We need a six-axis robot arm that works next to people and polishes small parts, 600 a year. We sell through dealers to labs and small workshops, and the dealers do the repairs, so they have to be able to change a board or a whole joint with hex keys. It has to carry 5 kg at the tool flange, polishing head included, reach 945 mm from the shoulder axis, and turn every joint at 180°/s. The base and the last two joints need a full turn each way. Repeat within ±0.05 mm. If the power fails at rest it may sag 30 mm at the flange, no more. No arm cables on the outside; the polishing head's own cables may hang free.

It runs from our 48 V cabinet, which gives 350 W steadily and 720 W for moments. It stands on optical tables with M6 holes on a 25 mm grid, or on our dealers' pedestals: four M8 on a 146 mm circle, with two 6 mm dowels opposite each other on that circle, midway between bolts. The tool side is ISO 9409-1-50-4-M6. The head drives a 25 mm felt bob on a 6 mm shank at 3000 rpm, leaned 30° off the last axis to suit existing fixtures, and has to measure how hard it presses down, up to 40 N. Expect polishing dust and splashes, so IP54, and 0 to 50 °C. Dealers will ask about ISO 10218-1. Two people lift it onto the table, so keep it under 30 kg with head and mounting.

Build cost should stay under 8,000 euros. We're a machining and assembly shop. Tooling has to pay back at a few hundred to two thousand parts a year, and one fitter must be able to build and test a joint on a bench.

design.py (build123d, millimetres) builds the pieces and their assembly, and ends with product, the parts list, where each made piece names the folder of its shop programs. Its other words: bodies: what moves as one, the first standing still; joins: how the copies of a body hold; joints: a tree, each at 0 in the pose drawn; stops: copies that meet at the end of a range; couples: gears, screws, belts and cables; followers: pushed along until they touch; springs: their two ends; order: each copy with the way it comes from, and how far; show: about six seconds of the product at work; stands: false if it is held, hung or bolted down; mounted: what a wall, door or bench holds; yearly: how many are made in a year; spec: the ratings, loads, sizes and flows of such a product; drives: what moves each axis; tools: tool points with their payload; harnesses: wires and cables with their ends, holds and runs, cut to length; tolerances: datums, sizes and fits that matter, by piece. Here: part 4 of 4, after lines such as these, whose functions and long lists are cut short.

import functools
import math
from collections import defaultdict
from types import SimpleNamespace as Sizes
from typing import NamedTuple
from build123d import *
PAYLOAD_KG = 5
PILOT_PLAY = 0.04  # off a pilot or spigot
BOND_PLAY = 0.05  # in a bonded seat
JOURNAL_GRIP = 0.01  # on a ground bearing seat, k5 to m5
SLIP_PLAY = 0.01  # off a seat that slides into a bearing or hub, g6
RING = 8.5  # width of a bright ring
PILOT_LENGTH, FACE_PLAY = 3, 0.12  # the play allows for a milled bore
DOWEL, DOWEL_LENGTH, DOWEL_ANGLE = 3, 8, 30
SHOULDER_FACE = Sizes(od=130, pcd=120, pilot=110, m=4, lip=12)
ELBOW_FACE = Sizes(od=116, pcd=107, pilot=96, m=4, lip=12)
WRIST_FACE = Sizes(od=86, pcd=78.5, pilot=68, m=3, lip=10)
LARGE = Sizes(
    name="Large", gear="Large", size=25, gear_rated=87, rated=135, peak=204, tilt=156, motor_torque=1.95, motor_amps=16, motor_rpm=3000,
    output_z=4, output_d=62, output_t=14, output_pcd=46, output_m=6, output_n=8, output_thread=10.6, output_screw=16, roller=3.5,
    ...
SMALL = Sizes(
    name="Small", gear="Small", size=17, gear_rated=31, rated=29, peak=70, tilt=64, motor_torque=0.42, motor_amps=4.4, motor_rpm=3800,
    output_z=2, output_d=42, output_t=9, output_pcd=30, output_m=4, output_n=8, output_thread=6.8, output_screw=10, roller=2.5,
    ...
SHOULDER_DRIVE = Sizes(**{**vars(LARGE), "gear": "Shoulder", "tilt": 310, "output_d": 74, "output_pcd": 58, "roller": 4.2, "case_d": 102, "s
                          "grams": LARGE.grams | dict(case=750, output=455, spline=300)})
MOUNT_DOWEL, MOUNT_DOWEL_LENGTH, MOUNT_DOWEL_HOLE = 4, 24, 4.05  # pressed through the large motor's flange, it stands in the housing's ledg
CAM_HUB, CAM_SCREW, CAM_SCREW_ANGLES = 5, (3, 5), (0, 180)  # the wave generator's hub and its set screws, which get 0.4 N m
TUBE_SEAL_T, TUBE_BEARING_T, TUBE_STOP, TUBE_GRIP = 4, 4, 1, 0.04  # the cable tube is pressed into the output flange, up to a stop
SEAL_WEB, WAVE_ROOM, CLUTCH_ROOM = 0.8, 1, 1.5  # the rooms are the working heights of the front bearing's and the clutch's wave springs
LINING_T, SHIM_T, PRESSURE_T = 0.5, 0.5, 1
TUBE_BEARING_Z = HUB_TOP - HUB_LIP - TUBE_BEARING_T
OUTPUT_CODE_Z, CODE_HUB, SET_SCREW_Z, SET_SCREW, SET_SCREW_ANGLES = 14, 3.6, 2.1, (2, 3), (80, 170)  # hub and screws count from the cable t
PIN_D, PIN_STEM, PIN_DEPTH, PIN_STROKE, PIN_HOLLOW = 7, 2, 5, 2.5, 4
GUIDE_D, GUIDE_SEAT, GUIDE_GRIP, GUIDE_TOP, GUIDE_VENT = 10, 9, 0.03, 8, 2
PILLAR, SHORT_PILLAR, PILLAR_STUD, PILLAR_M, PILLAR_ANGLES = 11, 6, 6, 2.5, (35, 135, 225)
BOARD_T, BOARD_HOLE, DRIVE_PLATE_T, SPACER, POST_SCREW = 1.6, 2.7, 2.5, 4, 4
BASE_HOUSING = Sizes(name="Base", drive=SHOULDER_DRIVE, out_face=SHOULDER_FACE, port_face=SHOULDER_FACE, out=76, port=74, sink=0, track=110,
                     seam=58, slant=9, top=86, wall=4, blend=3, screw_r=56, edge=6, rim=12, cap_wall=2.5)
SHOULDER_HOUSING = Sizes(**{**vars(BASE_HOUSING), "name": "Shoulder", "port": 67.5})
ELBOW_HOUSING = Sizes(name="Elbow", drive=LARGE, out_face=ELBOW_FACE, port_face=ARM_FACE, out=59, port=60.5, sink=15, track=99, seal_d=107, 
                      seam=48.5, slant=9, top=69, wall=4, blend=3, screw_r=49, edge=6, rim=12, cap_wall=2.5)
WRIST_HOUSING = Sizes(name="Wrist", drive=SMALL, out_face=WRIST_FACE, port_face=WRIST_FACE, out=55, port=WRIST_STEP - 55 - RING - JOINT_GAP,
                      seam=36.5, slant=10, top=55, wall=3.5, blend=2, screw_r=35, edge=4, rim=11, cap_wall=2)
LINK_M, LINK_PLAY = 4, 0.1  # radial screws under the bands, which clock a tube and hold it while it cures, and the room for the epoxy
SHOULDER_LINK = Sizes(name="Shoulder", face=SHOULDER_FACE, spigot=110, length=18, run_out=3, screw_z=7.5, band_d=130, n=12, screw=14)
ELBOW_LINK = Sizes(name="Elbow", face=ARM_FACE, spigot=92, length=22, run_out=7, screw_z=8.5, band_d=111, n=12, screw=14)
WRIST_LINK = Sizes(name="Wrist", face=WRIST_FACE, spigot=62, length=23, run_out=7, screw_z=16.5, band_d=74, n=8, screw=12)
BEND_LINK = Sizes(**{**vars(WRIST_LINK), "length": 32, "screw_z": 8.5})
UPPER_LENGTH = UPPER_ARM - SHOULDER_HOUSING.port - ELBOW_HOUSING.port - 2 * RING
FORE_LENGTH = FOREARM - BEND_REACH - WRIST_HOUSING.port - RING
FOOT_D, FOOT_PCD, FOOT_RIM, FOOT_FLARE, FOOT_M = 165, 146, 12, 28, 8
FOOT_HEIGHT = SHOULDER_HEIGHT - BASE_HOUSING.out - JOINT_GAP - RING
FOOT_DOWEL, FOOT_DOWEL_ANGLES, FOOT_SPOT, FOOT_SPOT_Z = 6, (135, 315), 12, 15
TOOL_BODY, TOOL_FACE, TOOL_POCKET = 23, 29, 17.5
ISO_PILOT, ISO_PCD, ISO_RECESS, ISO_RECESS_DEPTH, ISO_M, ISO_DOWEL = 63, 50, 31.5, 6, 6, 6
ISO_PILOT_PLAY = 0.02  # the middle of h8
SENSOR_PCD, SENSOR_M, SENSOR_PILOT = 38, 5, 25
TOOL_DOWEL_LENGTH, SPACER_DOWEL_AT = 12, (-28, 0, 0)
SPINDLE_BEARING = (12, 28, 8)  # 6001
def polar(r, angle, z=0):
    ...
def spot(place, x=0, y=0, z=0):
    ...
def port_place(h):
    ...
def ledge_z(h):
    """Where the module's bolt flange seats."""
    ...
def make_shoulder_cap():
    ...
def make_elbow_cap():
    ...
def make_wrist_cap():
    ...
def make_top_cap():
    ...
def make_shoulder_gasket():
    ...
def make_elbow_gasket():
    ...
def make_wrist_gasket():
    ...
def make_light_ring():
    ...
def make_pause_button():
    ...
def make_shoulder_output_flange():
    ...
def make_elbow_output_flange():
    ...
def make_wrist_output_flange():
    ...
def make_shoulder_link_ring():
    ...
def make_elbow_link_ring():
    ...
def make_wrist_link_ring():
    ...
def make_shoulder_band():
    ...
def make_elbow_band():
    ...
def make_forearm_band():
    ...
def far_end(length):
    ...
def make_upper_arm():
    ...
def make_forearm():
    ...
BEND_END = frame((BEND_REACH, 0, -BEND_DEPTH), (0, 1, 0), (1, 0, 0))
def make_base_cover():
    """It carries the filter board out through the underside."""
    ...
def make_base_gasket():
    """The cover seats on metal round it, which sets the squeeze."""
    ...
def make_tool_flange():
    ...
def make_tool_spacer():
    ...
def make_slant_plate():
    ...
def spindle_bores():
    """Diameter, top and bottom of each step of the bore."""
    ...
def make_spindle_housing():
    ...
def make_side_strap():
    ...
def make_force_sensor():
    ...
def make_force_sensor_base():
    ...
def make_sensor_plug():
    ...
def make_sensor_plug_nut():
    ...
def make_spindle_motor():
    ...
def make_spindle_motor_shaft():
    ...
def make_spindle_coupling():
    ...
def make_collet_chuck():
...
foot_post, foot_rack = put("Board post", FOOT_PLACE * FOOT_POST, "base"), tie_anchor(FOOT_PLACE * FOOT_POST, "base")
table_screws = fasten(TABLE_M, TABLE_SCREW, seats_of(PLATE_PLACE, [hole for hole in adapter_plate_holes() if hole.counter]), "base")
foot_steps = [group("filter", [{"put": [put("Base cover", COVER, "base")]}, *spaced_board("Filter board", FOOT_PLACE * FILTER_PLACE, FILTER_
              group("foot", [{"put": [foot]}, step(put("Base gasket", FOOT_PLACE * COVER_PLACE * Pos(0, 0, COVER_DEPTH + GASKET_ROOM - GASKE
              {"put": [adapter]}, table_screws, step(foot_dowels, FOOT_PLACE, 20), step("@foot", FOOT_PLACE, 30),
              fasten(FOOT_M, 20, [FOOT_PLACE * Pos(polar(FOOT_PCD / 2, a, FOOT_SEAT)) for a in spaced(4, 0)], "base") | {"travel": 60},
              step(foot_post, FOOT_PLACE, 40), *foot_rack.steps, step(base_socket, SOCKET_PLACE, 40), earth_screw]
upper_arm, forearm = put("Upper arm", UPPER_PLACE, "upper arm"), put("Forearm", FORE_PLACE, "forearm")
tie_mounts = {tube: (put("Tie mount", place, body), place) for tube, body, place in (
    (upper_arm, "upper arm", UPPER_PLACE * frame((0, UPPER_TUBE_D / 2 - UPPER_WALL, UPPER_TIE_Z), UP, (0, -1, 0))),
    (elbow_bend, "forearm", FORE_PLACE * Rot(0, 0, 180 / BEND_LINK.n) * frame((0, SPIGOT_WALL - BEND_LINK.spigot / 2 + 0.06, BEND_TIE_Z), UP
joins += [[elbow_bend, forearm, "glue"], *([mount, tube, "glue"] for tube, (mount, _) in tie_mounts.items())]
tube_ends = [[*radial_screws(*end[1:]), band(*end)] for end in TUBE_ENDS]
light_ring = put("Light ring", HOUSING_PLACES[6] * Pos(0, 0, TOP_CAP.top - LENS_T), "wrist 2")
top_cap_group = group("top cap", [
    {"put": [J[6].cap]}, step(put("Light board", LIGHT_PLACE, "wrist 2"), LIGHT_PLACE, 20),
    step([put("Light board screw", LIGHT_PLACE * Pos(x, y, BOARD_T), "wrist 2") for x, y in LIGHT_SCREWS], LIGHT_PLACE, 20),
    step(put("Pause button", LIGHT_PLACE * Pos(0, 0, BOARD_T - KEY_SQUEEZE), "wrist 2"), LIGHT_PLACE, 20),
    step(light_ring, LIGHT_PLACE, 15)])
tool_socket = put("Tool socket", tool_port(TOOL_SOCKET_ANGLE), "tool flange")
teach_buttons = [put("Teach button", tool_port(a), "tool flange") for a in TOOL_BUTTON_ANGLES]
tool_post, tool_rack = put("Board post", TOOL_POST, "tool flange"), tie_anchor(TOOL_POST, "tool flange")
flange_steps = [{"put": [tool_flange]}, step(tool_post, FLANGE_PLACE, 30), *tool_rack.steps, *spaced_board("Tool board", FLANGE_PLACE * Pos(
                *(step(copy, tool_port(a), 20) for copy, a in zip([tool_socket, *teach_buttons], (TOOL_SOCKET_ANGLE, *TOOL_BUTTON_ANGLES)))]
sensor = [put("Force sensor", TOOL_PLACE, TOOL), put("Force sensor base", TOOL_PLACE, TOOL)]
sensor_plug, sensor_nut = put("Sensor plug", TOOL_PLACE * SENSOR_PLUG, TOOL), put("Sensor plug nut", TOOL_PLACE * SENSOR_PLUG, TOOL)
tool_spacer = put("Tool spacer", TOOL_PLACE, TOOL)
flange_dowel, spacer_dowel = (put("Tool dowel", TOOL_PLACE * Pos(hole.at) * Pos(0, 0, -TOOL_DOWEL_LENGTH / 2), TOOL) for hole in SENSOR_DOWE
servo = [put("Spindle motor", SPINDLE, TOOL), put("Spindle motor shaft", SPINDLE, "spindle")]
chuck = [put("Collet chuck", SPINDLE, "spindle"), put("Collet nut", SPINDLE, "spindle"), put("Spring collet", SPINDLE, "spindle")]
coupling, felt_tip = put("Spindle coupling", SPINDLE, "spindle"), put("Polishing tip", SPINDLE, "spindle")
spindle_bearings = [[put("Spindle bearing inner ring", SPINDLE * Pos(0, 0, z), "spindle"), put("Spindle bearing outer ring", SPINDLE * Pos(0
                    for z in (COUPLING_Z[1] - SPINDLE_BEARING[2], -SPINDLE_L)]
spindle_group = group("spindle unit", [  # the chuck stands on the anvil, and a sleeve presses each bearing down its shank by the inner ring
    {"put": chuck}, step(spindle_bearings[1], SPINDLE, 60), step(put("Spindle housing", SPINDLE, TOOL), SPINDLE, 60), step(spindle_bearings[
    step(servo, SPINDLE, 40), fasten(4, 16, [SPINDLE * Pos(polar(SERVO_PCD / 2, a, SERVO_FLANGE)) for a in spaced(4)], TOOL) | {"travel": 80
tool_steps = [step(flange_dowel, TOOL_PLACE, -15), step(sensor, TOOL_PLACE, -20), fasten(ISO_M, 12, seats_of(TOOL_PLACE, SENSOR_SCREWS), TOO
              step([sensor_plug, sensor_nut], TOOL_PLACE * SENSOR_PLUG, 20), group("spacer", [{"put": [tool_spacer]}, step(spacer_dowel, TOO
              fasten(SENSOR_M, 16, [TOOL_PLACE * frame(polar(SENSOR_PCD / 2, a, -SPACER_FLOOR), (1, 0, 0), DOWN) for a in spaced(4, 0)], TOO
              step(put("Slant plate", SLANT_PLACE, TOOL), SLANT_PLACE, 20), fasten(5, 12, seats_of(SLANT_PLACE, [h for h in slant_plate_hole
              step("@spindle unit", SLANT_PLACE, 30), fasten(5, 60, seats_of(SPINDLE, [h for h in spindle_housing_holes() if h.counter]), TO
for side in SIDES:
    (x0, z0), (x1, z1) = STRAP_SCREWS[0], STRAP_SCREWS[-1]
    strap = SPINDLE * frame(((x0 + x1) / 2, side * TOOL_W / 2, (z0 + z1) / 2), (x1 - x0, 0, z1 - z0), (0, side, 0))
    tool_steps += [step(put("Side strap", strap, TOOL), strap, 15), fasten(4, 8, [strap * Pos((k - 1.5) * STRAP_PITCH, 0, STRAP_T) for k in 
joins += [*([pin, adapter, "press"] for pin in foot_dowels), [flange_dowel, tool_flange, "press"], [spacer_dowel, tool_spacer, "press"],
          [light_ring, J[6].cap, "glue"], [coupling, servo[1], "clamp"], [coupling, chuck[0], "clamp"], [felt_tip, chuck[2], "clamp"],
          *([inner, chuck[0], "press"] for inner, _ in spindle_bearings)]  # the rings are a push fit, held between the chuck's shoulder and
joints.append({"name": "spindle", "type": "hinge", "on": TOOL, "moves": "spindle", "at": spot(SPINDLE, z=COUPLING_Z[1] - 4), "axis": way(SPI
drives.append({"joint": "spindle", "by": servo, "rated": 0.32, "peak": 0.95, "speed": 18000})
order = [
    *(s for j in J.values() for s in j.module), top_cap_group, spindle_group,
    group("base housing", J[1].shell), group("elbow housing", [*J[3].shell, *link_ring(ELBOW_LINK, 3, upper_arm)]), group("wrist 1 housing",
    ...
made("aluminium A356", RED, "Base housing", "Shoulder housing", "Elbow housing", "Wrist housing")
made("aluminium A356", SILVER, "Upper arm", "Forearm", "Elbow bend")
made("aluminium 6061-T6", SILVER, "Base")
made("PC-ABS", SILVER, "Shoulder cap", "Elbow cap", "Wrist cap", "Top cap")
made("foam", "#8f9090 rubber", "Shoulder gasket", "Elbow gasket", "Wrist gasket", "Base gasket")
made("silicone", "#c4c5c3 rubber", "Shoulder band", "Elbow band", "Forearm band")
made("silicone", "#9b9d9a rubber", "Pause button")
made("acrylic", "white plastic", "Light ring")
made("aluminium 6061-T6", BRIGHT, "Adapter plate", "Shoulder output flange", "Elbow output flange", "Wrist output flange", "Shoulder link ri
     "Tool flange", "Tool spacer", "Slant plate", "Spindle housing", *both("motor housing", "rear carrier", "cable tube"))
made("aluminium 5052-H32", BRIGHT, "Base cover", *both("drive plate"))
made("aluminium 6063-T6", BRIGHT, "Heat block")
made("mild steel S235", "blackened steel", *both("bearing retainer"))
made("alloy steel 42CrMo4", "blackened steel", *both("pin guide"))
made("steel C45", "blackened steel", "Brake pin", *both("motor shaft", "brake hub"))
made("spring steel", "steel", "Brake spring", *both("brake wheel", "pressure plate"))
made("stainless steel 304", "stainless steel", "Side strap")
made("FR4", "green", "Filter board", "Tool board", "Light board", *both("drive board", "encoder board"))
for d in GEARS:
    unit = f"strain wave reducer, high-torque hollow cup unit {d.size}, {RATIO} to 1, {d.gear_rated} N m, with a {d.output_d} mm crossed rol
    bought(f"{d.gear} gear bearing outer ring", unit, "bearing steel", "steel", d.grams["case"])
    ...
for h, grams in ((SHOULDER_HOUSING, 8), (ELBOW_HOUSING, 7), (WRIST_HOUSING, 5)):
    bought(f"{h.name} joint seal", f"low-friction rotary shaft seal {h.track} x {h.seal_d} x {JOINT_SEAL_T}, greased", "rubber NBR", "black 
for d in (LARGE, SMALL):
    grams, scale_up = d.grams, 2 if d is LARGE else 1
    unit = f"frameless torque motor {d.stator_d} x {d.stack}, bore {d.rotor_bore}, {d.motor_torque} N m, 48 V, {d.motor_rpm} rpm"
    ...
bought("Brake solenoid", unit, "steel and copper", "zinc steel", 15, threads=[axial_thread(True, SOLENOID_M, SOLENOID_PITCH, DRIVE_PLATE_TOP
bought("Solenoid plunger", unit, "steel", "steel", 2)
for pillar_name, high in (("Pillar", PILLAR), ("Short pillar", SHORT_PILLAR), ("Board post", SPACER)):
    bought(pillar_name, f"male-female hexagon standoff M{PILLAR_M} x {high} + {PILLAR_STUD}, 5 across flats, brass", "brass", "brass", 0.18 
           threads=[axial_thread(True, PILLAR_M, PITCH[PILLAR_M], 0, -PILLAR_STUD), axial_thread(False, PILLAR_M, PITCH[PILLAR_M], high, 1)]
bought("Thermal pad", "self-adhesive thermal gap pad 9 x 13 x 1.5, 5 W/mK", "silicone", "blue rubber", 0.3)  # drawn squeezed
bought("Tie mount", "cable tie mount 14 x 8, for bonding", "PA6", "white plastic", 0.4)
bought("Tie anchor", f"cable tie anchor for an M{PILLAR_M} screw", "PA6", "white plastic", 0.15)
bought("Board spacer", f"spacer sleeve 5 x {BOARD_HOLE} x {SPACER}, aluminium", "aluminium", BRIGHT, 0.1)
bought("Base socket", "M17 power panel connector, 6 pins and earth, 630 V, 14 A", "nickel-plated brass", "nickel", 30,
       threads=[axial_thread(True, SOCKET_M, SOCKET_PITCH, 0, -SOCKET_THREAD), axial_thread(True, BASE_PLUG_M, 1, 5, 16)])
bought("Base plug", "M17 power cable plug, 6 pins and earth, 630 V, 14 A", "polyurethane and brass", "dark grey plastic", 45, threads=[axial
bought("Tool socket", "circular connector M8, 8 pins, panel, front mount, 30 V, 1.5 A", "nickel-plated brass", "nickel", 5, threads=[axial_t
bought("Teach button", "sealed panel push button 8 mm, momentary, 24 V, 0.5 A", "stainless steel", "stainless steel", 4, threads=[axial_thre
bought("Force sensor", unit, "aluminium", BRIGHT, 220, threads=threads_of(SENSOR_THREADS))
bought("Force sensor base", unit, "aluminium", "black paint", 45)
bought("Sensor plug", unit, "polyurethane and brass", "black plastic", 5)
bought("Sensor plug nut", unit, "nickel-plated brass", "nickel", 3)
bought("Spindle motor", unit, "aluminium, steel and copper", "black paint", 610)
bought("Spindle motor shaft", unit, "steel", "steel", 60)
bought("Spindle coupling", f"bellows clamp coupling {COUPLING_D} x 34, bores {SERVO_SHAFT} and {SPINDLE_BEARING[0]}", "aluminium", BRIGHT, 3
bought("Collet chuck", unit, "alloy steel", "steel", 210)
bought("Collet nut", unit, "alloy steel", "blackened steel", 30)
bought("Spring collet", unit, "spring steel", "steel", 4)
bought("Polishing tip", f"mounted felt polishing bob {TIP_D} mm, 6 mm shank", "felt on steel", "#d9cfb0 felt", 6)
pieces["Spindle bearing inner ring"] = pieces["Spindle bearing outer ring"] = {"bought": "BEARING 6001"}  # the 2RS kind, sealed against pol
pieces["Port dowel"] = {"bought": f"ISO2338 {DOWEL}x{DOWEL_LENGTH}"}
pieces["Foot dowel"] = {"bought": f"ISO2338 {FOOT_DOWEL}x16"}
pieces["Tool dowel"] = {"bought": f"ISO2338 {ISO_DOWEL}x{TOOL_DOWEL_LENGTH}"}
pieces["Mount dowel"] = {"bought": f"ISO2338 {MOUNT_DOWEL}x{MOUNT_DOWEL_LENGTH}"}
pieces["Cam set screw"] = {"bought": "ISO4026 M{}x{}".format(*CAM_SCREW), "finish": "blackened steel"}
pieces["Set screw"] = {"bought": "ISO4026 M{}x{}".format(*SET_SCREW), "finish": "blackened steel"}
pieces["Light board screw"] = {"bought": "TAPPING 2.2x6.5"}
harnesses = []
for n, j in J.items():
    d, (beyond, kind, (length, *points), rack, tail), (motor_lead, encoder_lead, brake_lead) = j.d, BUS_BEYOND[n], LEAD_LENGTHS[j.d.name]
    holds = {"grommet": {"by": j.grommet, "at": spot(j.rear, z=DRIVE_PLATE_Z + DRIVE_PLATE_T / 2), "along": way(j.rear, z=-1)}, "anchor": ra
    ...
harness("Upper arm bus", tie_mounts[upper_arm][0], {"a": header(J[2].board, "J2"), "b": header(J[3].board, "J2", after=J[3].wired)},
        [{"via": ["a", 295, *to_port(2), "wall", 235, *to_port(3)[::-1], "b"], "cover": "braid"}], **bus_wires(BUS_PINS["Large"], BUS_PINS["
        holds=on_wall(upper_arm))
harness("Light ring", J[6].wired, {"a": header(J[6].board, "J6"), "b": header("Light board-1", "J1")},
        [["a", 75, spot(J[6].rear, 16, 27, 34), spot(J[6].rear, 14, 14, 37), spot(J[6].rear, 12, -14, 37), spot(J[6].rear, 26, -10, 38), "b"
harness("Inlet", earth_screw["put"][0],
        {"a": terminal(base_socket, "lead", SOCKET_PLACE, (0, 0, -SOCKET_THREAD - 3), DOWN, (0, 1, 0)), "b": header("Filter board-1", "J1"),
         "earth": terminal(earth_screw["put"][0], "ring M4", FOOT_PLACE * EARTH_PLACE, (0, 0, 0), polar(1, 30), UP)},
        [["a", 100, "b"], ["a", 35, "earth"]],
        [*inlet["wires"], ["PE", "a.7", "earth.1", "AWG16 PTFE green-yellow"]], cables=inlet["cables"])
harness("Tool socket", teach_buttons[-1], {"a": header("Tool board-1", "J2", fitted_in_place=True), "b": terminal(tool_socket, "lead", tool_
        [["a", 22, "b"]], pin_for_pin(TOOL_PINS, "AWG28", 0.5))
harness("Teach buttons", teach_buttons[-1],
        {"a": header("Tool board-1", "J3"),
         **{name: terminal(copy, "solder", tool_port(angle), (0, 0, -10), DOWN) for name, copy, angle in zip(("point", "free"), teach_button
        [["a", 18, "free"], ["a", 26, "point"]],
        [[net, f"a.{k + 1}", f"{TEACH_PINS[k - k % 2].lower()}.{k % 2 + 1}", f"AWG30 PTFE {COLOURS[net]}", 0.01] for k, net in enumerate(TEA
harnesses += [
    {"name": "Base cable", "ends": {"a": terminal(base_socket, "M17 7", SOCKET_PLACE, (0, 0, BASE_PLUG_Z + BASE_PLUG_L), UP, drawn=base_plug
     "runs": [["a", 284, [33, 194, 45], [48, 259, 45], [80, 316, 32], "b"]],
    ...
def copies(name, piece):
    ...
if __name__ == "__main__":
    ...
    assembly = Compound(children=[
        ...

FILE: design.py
        *copies("Tool flange", make_tool_flange()),  # Tool flange
        *copies("Large motor housing", make_large_motor_housing()),  # Large motor housing
        *copies("Large motor stator", stator(LARGE)),  # Large motor stator
        *copies("Large motor windings", windings(LARGE)),  # Large motor windings
        *copies("Large motor shaft", make_large_motor_shaft()),  # Large motor shaft
        *copies("Large motor rotor", rotor(LARGE)),  # Large motor rotor
        *copies("Large wave generator", wave_generator(LARGE)),  # Large wave generator
        *copies("Large lip seal", lip_seal(LARGE.shaft_d, LARGE.seal_d, LARGE.seal_t)),  # Large lip seal
        *copies("Large bearing inner ring", inner_ring(*bearing_of(LARGE))),  # Large bearing inner ring
        *copies("Large bearing outer ring", outer_ring(*bearing_of(LARGE))),  # Large bearing outer ring
        *copies("Large gear bearing outer ring", gear_case(LARGE)),  # Large gear bearing outer ring
        *copies("Large circular spline", circular_spline(LARGE)),  # Large circular spline
        *copies("Large gear bearing inner ring", gear_output(LARGE)),  # Large gear bearing inner ring
        *copies("Large flexspline", flexspline(LARGE)),  # Large flexspline
        *copies("Shoulder gear bearing outer ring", gear_case(SHOULDER_DRIVE)),  # Shoulder gear bearing outer ring
        *copies("Shoulder circular spline", circular_spline(SHOULDER_DRIVE)),  # Shoulder circular spline
        *copies("Shoulder gear bearing inner ring", gear_output(SHOULDER_DRIVE)),  # Shoulder gear bearing inner ring
        *copies("Shoulder flexspline", flexspline(SHOULDER_DRIVE)),  # Shoulder flexspline
        *copies("Shoulder wave generator", wave_generator(SHOULDER_DRIVE)),  # Shoulder wave generator
        *copies("Shoulder output flange", make_shoulder_output_flange()),  # Shoulder output flange
        *copies("Large cable tube", make_large_cable_tube()),  # Large cable tube
        *copies("Large tube bush", cable_bush(LARGE.tube_bore, 0.8, 6)),  # Large tube bush
        *copies("Large brake hub", make_large_brake_hub()),  # Large brake hub
        *copies("Large brake wheel", make_large_brake_wheel()),  # Large brake wheel
        *copies("Large motor encoder ring", motor_code_ring(LARGE)),  # Large motor encoder ring
        *copies("Large output encoder ring", output_code_ring(LARGE)),  # Large output encoder ring
        *copies("Large encoder shim", washer(LARGE.code_seat + 0.1, LARGE.code_shim_d, SHIM_T)),  # Large encoder shim
        *copies("Large encoder board", make_large_encoder_board()),  # Large encoder board
        *copies("Large drive plate", make_large_drive_plate()),  # Large drive plate
        *copies("Large drive board", make_large_drive_board()),  # Large drive board
        *copies("Large grommet", grommet(LARGE)),  # Large grommet
        *copies("Brake solenoid", make_brake_solenoid()),  # Brake solenoid
        *copies("Solenoid plunger", make_solenoid_plunger()),  # Solenoid plunger
        *copies("Brake pin", make_brake_pin()),  # Brake pin
        *copies("Brake spring", make_brake_spring()),  # Brake spring
        *copies("Large rear carrier", make_large_rear_carrier()),  # Large rear carrier
        *copies("Large clutch wave washer", wave_washer(LARGE.hub_d + 0.4, LARGE.clutch_d, LARGE.clutch_strip, CLUTCH_ROOM)),  # Large clutch wave washer
        *copies("Large clutch lining", washer(LARGE.hub_d + 0.2, LARGE.lining_d, LINING_T)),  # Large clutch lining
        *copies("Large pressure plate", make_large_pressure_plate()),  # Large pressure plate
        *copies("Large lead bush", cable_bush(LARGE.leads_d, 0.5, LARGE.top - LARGE.carrier_z)),  # Large lead bush
        *copies("Large clutch shim", washer(LARGE.hub_d + 0.1, LARGE.lining_d, SHIM_T)),  # Large clutch shim
        *copies("Large clutch circlip", circlip(LARGE)),  # Large clutch circlip
        *copies("Large bearing wave washer", wave_washer(LARGE.bearing_d - 4.6, LARGE.bearing_d - 0.4, 0.25, WAVE_ROOM)),  # Large bearing wave washer
        *copies("Large bearing retainer", make_large_bearing_retainer()),  # Large bearing retainer
        *copies("Large pin guide", make_large_pin_guide()),  # Large pin guide
        *copies("Large tube seal", lip_seal(LARGE.tube_d, LARGE.tube_seal_d, TUBE_SEAL_T)),  # Large tube seal
        *copies("Large tube bearing inner ring", inner_ring(*tube_bearing_of(LARGE))),  # Large tube bearing inner ring
        *copies("Large tube bearing outer ring", outer_ring(*tube_bearing_of(LARGE))),  # Large tube bearing outer ring
        *copies("Pillar", standoff(PILLAR)),  # Pillar
        *copies("Short pillar", standoff(SHORT_PILLAR)),  # Short pillar
        *copies("Port dowel", dowel(DOWEL, DOWEL_LENGTH)),  # Port dowel
        *copies("Board spacer", make_board_spacer()),  # Board spacer
        *copies("Heat block", make_heat_block()),  # Heat block
        *copies("Thermal pad", make_thermal_pad()),  # Thermal pad
        *copies("Set screw", set_screw(*SET_SCREW)),  # Set screw
        *copies("Cam set screw", set_screw(*CAM_SCREW)),  # Cam set screw
        *copies("Mount dowel", dowel(MOUNT_DOWEL, MOUNT_DOWEL_LENGTH)),  # Mount dowel
        *copies("Board post", standoff(SPACER)),  # Board post
        *copies("Tie anchor", make_tie_anchor()),  # Tie anchor
        *copies("Shoulder cap", make_shoulder_cap()),  # Shoulder cap
        *copies("Shoulder gasket", make_shoulder_gasket()),  # Shoulder gasket
        *copies("Shoulder joint seal", joint_seal(SHOULDER_HOUSING)),  # Shoulder joint seal
        *copies("Elbow output flange", make_elbow_output_flange()),  # Elbow output flange
        *copies("Elbow cap", make_elbow_cap()),  # Elbow cap
        *copies("Elbow gasket", make_elbow_gasket()),  # Elbow gasket
        *copies("Elbow joint seal", joint_seal(ELBOW_HOUSING)),  # Elbow joint seal
        *copies("Small motor housing", make_small_motor_housing()),  # Small motor housing
        *copies("Small motor stator", stator(SMALL)),  # Small motor stator
        *copies("Small motor windings", windings(SMALL)),  # Small motor windings
        *copies("Small motor shaft", make_small_motor_shaft()),  # Small motor shaft
        *copies("Small motor rotor", rotor(SMALL)),  # Small motor rotor
        *copies("Small wave generator", wave_generator(SMALL)),  # Small wave generator
        *copies("Small lip seal", lip_seal(SMALL.shaft_d, SMALL.seal_d, SMALL.seal_t)),  # Small lip seal
        *copies("Small bearing inner ring", inner_ring(*bearing_of(SMALL))),  # Small bearing inner ring
        *copies("Small bearing outer ring", outer_ring(*bearing_of(SMALL))),  # Small bearing outer ring
        *copies("Small gear bearing outer ring", gear_case(SMALL)),  # Small gear bearing outer ring
        *copies("Small circular spline", circular_spline(SMALL)),  # Small circular spline
        *copies("Small gear bearing inner ring", gear_output(SMALL)),  # Small gear bearing inner ring
        *copies("Small flexspline", flexspline(SMALL)),  # Small flexspline
        *copies("Wrist output flange", make_wrist_output_flange()),  # Wrist output flange
        *copies("Small cable tube", make_small_cable_tube()),  # Small cable tube
        *copies("Small tube bush", cable_bush(SMALL.tube_bore, 0.8, 6)),  # Small tube bush
        *copies("Small brake hub", make_small_brake_hub()),  # Small brake hub
        *copies("Small brake wheel", make_small_brake_wheel()),  # Small brake wheel
        *copies("Small motor encoder ring", motor_code_ring(SMALL)),  # Small motor encoder ring
        *copies("Small output encoder ring", output_code_ring(SMALL)),  # Small output encoder ring
        *copies("Small encoder shim", washer(SMALL.code_seat + 0.1, SMALL.code_shim_d, SHIM_T)),  # Small encoder shim
        *copies("Small encoder board", make_small_encoder_board()),  # Small encoder board
        *copies("Small drive plate", make_small_drive_plate()),  # Small drive plate
        *copies("Small drive board", make_small_drive_board()),  # Small drive board

        *copies("Small grommet", grommet(SMALL)),  # Small grommet
        *copies("Small rear carrier", make_small_rear_carrier()),  # Small rear carrier
        *copies("Small clutch wave washer", wave_washer(SMALL.hub_d + 0.4, SMALL.clutch_d, SMALL.clutch_strip, CLUTCH_ROOM)),  # Small clutch wave washer
        *copies("Small clutch lining", washer(SMALL.hub_d + 0.2, SMALL.lining_d, LINING_T)),  # Small clutch lining
        *copies("Small pressure plate", make_small_pressure_plate()),  # Small pressure plate
        *copies("Small lead bush", cable_bush(SMALL.leads_d, 0.5, SMALL.top - SMALL.carrier_z)),  # Small lead bush
        *copies("Small clutch shim", washer(SMALL.hub_d + 0.1, SMALL.lining_d, SHIM_T)),  # Small clutch shim
        *copies("Small clutch circlip", circlip(SMALL)),  # Small clutch circlip
        *copies("Small bearing wave washer", wave_washer(SMALL.bearing_d - 4.6, SMALL.bearing_d - 0.4, 0.25, WAVE_ROOM)),  # Small bearing wave washer
        *copies("Small bearing retainer", make_small_bearing_retainer()),  # Small bearing retainer
        *copies("Small pin guide", make_small_pin_guide()),  # Small pin guide
        *copies("Small tube seal", lip_seal(SMALL.tube_d, SMALL.tube_seal_d, TUBE_SEAL_T)),  # Small tube seal
        *copies("Small tube bearing inner ring", inner_ring(*tube_bearing_of(SMALL))),  # Small tube bearing inner ring
        *copies("Small tube bearing outer ring", outer_ring(*tube_bearing_of(SMALL))),  # Small tube bearing outer ring
        *copies("Wrist cap", make_wrist_cap()),  # Wrist cap
        *copies("Wrist gasket", make_wrist_gasket()),  # Wrist gasket
        *copies("Wrist joint seal", joint_seal(WRIST_HOUSING)),  # Wrist joint seal
        *copies("Top cap", make_top_cap()),  # Top cap
        *copies("Foot dowel", dowel(FOOT_DOWEL, 16)),  # Foot dowel
        *copies("Base socket", make_base_socket()),  # Base socket
        *copies("Base plug", make_base_plug()),  # Base plug
        *copies("Base cover", make_base_cover()),  # Base cover
        *copies("Base gasket", make_base_gasket()),  # Base gasket
        *copies("Filter board", make_filter_board()),  # Filter board
        *copies("Upper arm", make_upper_arm()),  # Upper arm
        *copies("Forearm", make_forearm()),  # Forearm
        *copies("Tie mount", make_tie_mount()),  # Tie mount
        *copies("Shoulder band", make_shoulder_band()),  # Shoulder band
        *copies("Elbow band", make_elbow_band()),  # Elbow band
        *copies("Forearm band", make_forearm_band()),  # Forearm band
        *copies("Light ring", make_light_ring()),  # Light ring
        *copies("Light board", make_light_board()),  # Light board
        *copies("Light board screw", screw("TAPPING", 2.2, 6.5)),  # Light board screw
        *copies("Pause button", make_pause_button()),  # Pause button
        *copies("Tool socket", make_tool_socket()),  # Tool socket
        *copies("Teach button", make_teach_button()),  # Teach button
        *copies("Tool board", make_tool_board()),  # Tool board
        *copies("Force sensor", make_force_sensor()),  # Force sensor
        *copies("Force sensor base", make_force_sensor_base()),  # Force sensor base
        *copies("Sensor plug", make_sensor_plug()),  # Sensor plug
        *copies("Sensor plug nut", make_sensor_plug_nut()),  # Sensor plug nut
        *copies("Tool dowel", dowel(ISO_DOWEL, TOOL_DOWEL_LENGTH)),  # Tool dowel
        *copies("Spindle motor", make_spindle_motor()),  # Spindle motor
        *copies("Spindle motor shaft", make_spindle_motor_shaft()),  # Spindle motor shaft
        *copies("Collet chuck", make_collet_chuck()),  # Collet chuck
        *copies("Collet nut", make_collet_nut()),  # Collet nut
        *copies("Spring collet", make_spring_collet()),  # Spring collet
        *copies("Spindle coupling", make_spindle_coupling()),  # Spindle coupling
        *copies("Polishing tip", make_polishing_tip()),  # Polishing tip
        *copies("Spindle bearing inner ring", inner_ring(*SPINDLE_BEARING)),  # Spindle bearing inner ring
        *copies("Spindle bearing outer ring", outer_ring(*SPINDLE_BEARING)),  # Spindle bearing outer ring
        *copies("Spindle housing", make_spindle_housing()),  # Spindle housing
        *copies("Tool spacer", make_tool_spacer()),  # Tool spacer
        *copies("Slant plate", make_slant_plate()),  # Slant plate
        *copies("Side strap", make_side_strap()),  # Side strap
        *copies("Elbow link ring", make_elbow_link_ring()),  # Elbow link ring
        *copies("Wrist link ring", make_wrist_link_ring()),  # Wrist link ring
        *copies("Shoulder link ring", make_shoulder_link_ring()),  # Shoulder link ring
        *copies("Button screw M4x8", screw("ISO7380", 4, 8)),  # Button screw M4x8
        *copies("Cap screw M2.5x10", screw("ISO4762", 2.5, 10)),  # Cap screw M2.5x10
        *copies("Cap screw M2.5x4", screw("ISO4762", 2.5, 4)),  # Cap screw M2.5x4
        *copies("Cap screw M2.5x8", screw("ISO4762", 2.5, 8)),  # Cap screw M2.5x8
        *copies("Cap screw M2x6", screw("ISO4762", 2, 6)),  # Cap screw M2x6
        *copies("Cap screw M2x8", screw("ISO4762", 2, 8)),  # Cap screw M2x8
        *copies("Cap screw M3x10", screw("ISO4762", 3, 10)),  # Cap screw M3x10
        *copies("Cap screw M3x12", screw("ISO4762", 3, 12)),  # Cap screw M3x12
        *copies("Cap screw M3x16", screw("ISO4762", 3, 16)),  # Cap screw M3x16
        *copies("Cap screw M3x20", screw("ISO4762", 3, 20)),  # Cap screw M3x20
        *copies("Cap screw M3x25", screw("ISO4762", 3, 25)),  # Cap screw M3x25
        *copies("Cap screw M3x30", screw("ISO4762", 3, 30)),  # Cap screw M3x30
        *copies("Cap screw M3x35", screw("ISO4762", 3, 35)),  # Cap screw M3x35
        *copies("Cap screw M4x10", screw("ISO4762", 4, 10)),  # Cap screw M4x10
        *copies("Cap screw M4x16", screw("ISO4762", 4, 16)),  # Cap screw M4x16
        *copies("Cap screw M4x45", screw("ISO4762", 4, 45)),  # Cap screw M4x45
        *copies("Cap screw M4x8", screw("ISO4762", 4, 8)),  # Cap screw M4x8
        *copies("Cap screw M5x12", screw("ISO4762", 5, 12)),  # Cap screw M5x12
        *copies("Cap screw M5x16", screw("ISO4762", 5, 16)),  # Cap screw M5x16
        *copies("Cap screw M5x60", screw("ISO4762", 5, 60)),  # Cap screw M5x60
        *copies("Cap screw M6x12", screw("ISO4762", 6, 12)),  # Cap screw M6x12
        *copies("Cap screw M6x16", screw("ISO4762", 6, 16)),  # Cap screw M6x16
        *copies("Cap screw M8x20", screw("ISO4762", 8, 20)),  # Cap screw M8x20
        *copies("Countersunk screw M3x8", screw("ISO10642", 3, 8)),  # Countersunk screw M3x8
        *copies("Countersunk screw M4x12", screw("ISO10642", 4, 12)),  # Countersunk screw M4x12
        *copies("Countersunk screw M4x14", screw("ISO10642", 4, 14)),  # Countersunk screw M4x14
    ])

# ================================================================ fits; a band counts from the size as drawn
tolerances = {}


def fits(piece, *rounds, place=Location(), general="ISO 2768-mK"):
    """Each of rounds: the diameter, a height on it along the z of place, its band, and its roughness if a seal runs on it."""
    features = tolerances.setdefault(piece, {"general": general, "features": []})["features"]
    features += [{"at": spot(place, *polar(size / 2, 100, z)), "size": band, **({"ra": ra[0]} if ra else {})} for size, z, band, *ra in rounds]


def pilot_boss(face):
    return face.pilot - FACE_PLAY, -PILOT_LENGTH / 2, "h7"


def pilot_bore(face):
    return face.pilot, -PILOT_LENGTH / 2, "H8"


fits("Base", pilot_bore(SHOULDER_FACE), place=Pos(0, 0, FOOT_HEIGHT))
fits("Base", (FOOT_DOWEL, 4, "H7"), place=Pos(polar(FOOT_PCD / 2, FOOT_DOWEL_ANGLES[1])))
fits("Tool flange", pilot_bore(WRIST_FACE), (ISO_PILOT - ISO_PILOT_PLAY, 3 - TOOL_FACE, [-ISO_PILOT_PLAY, ISO_PILOT_PLAY]), (ISO_RECESS, 3 - TOOL_FACE, "H7"))  # ISO 9409-1: 63 h8, 31.5 H7, 6 H7
fits("Tool flange", (ISO_DOWEL, 3 - TOOL_FACE, "H7"), place=Pos(ISO_PCD / 2, 0))
fits("Tool spacer", (SENSOR_PILOT - PILOT_PLAY, 1, "h8"))
fits("Spindle housing", *((size, (top + bottom) / 2, "H7") for size, top, bottom in spindle_bores() if size == SPINDLE_BEARING[1]))
fits("Elbow bend", pilot_bore(ELBOW_FACE))
fits("Elbow bend", (BEND_LINK.spigot - LINK_PLAY, 2, "h8"), place=BEND_END)
for link in (SHOULDER_LINK, ELBOW_LINK, WRIST_LINK):
    fits(f"{link.name} link ring", pilot_boss(link.face), (link.spigot - LINK_PLAY, RING + 2, "h7"))
for tube, link, end in (("Upper arm", SHOULDER_LINK, Location()), ("Upper arm", ELBOW_LINK, far_end(UPPER_LENGTH)), ("Forearm", BEND_LINK, Location()), ("Forearm", WRIST_LINK, far_end(FORE_LENGTH))):
    fits(tube, (link.spigot, 2, "H8"), place=end)
for h in (BASE_HOUSING, SHOULDER_HOUSING, ELBOW_HOUSING, WRIST_HOUSING):
    fits(f"{h.name} housing", pilot_bore(h.port_face), place=port_place(h))
    fits(f"{h.name} housing", (h.drive.flange_d, ledge_z(h) - 2, "H7"), (h.seal_d, 2 - h.out, "H8"))
for h in (SHOULDER_HOUSING, ELBOW_HOUSING, WRIST_HOUSING):
    d = h.drive
    fits(f"{h.name} output flange", pilot_boss(h.out_face), (d.output_d + PILOT_PLAY, d.output_z + 0.5 - h.sink, "JS7"), (d.tube_seat, -1 - h.sink, "H7"), (h.track, RING + 2, "h9", 0.4))
for d in (LARGE, SMALL):
    fine = {"general": "ISO 2768-fH"}
    fits(f"{d.name} motor housing", (d.bearing_d, d.front_bearing_z + 2, "H7"), (d.spline_d + PILOT_PLAY, d.motor_z - 1, "JS7"), (d.flange_d - PILOT_PLAY, d.flange_top - 3, "js7"),
         (d.stator_d + BOND_PLAY, d.can_top - 2, "JS7"), (d.seal_d, d.motor_z + 2, "H8"), **fine)
    fits(f"{d.name} rear carrier", (d.bearing_d, d.rear_bearing_z + 2, "H7"), (d.stator_d, d.can_top - 1, "js7"), **fine)
    fits(f"{d.name} rear carrier", (GUIDE_SEAT, d.top - 2, "H7"), place=Pos(d.pin_r, 0))
    fits(f"{d.name} motor shaft", *((d.seat_d + d.press, z, "js5") for z in (d.spline_z + 3, d.top + 1)),
         (d.shaft_d + JOURNAL_GRIP, d.front_bearing_z, "js5", 0.4), (d.shaft_d + JOURNAL_GRIP, d.rear_bearing_z + 2, "js5"), **fine)
    fits(f"{d.name} brake hub", (d.seat_d, 1, "JS6"), (d.tube_bearing_d, TUBE_BEARING_Z + 2, "H6"), **fine)
    fits(f"{d.name} cable tube", (d.tube_seat + TUBE_GRIP, -1, "js7"), (d.tube_d, d.tube_seal_z, "h9", 0.4),
         (d.journal_d - SLIP_PLAY, d.top + TUBE_BEARING_Z + 2, "js7"), (d.code_seat - SLIP_PLAY, d.top + OUTPUT_CODE_Z + 1, "js7"), **fine)
    fits(f"{d.name} pin guide", (GUIDE_SEAT + GUIDE_GRIP, -2, "js7"), (PIN_D, 0, "H8"), **fine)

product = {
    "name": "Six-axis collaborative robot arm, 5 kg, with polishing spindle",
    "yearly": 600,
    "pieces": pieces,
    "bodies": dict(bodies),
    "joins": joins,
    "joints": joints,
    "couples": couples,
    "followers": followers,
    "springs": springs,
    "stops": stops,
    "drives": drives,
    "tools": [{"on": tool_flange, "at": spot(FLANGE_PLACE, z=-TOOL_FACE), "payload_kg": PAYLOAD_KG}],
    "harnesses": harnesses,
    "tolerances": tolerances,
    "order": order,
    "stands": False,
    "mounted": [adapter, *table_screws["put"]],
    "show": [{"move": {"J1": 40, "J2": 15, "J3": 10, "J4": 25, "J5": -30}, "seconds": 1.3},
             {"move": {"J1": 15, "J2": -14, "J3": -6, "J4": -15.5, "J5": 0, "J6": -60, "spindle": 720}, "seconds": 1.3},
             {"move": {"J1": -15, "J2": -20, "J3": 3, "J4": -12.5, "J6": 60, "spindle": 2880}, "seconds": 2, "steady": True},
             {"move": {"J1": 0, "J2": 0, "J3": 0, "J4": 0, "J5": 0, "J6": 0, "spindle": 3600}, "seconds": 1.4}],
    # Mass: the arm's 23 kg, and an estimated 4 kg of adapter plate and polishing tool. The 23 kg include 6 m of base cable, of which 0.3 m are drawn
    "spec": {"grams": 27000, "volts": 48, "watts": 350, "ip": 54, "celsius": [0, 50], "mates": [[tool_flange, f"PCD {ISO_PCD}"], [foot, f"PCD {FOOT_PCD}"]]},
}
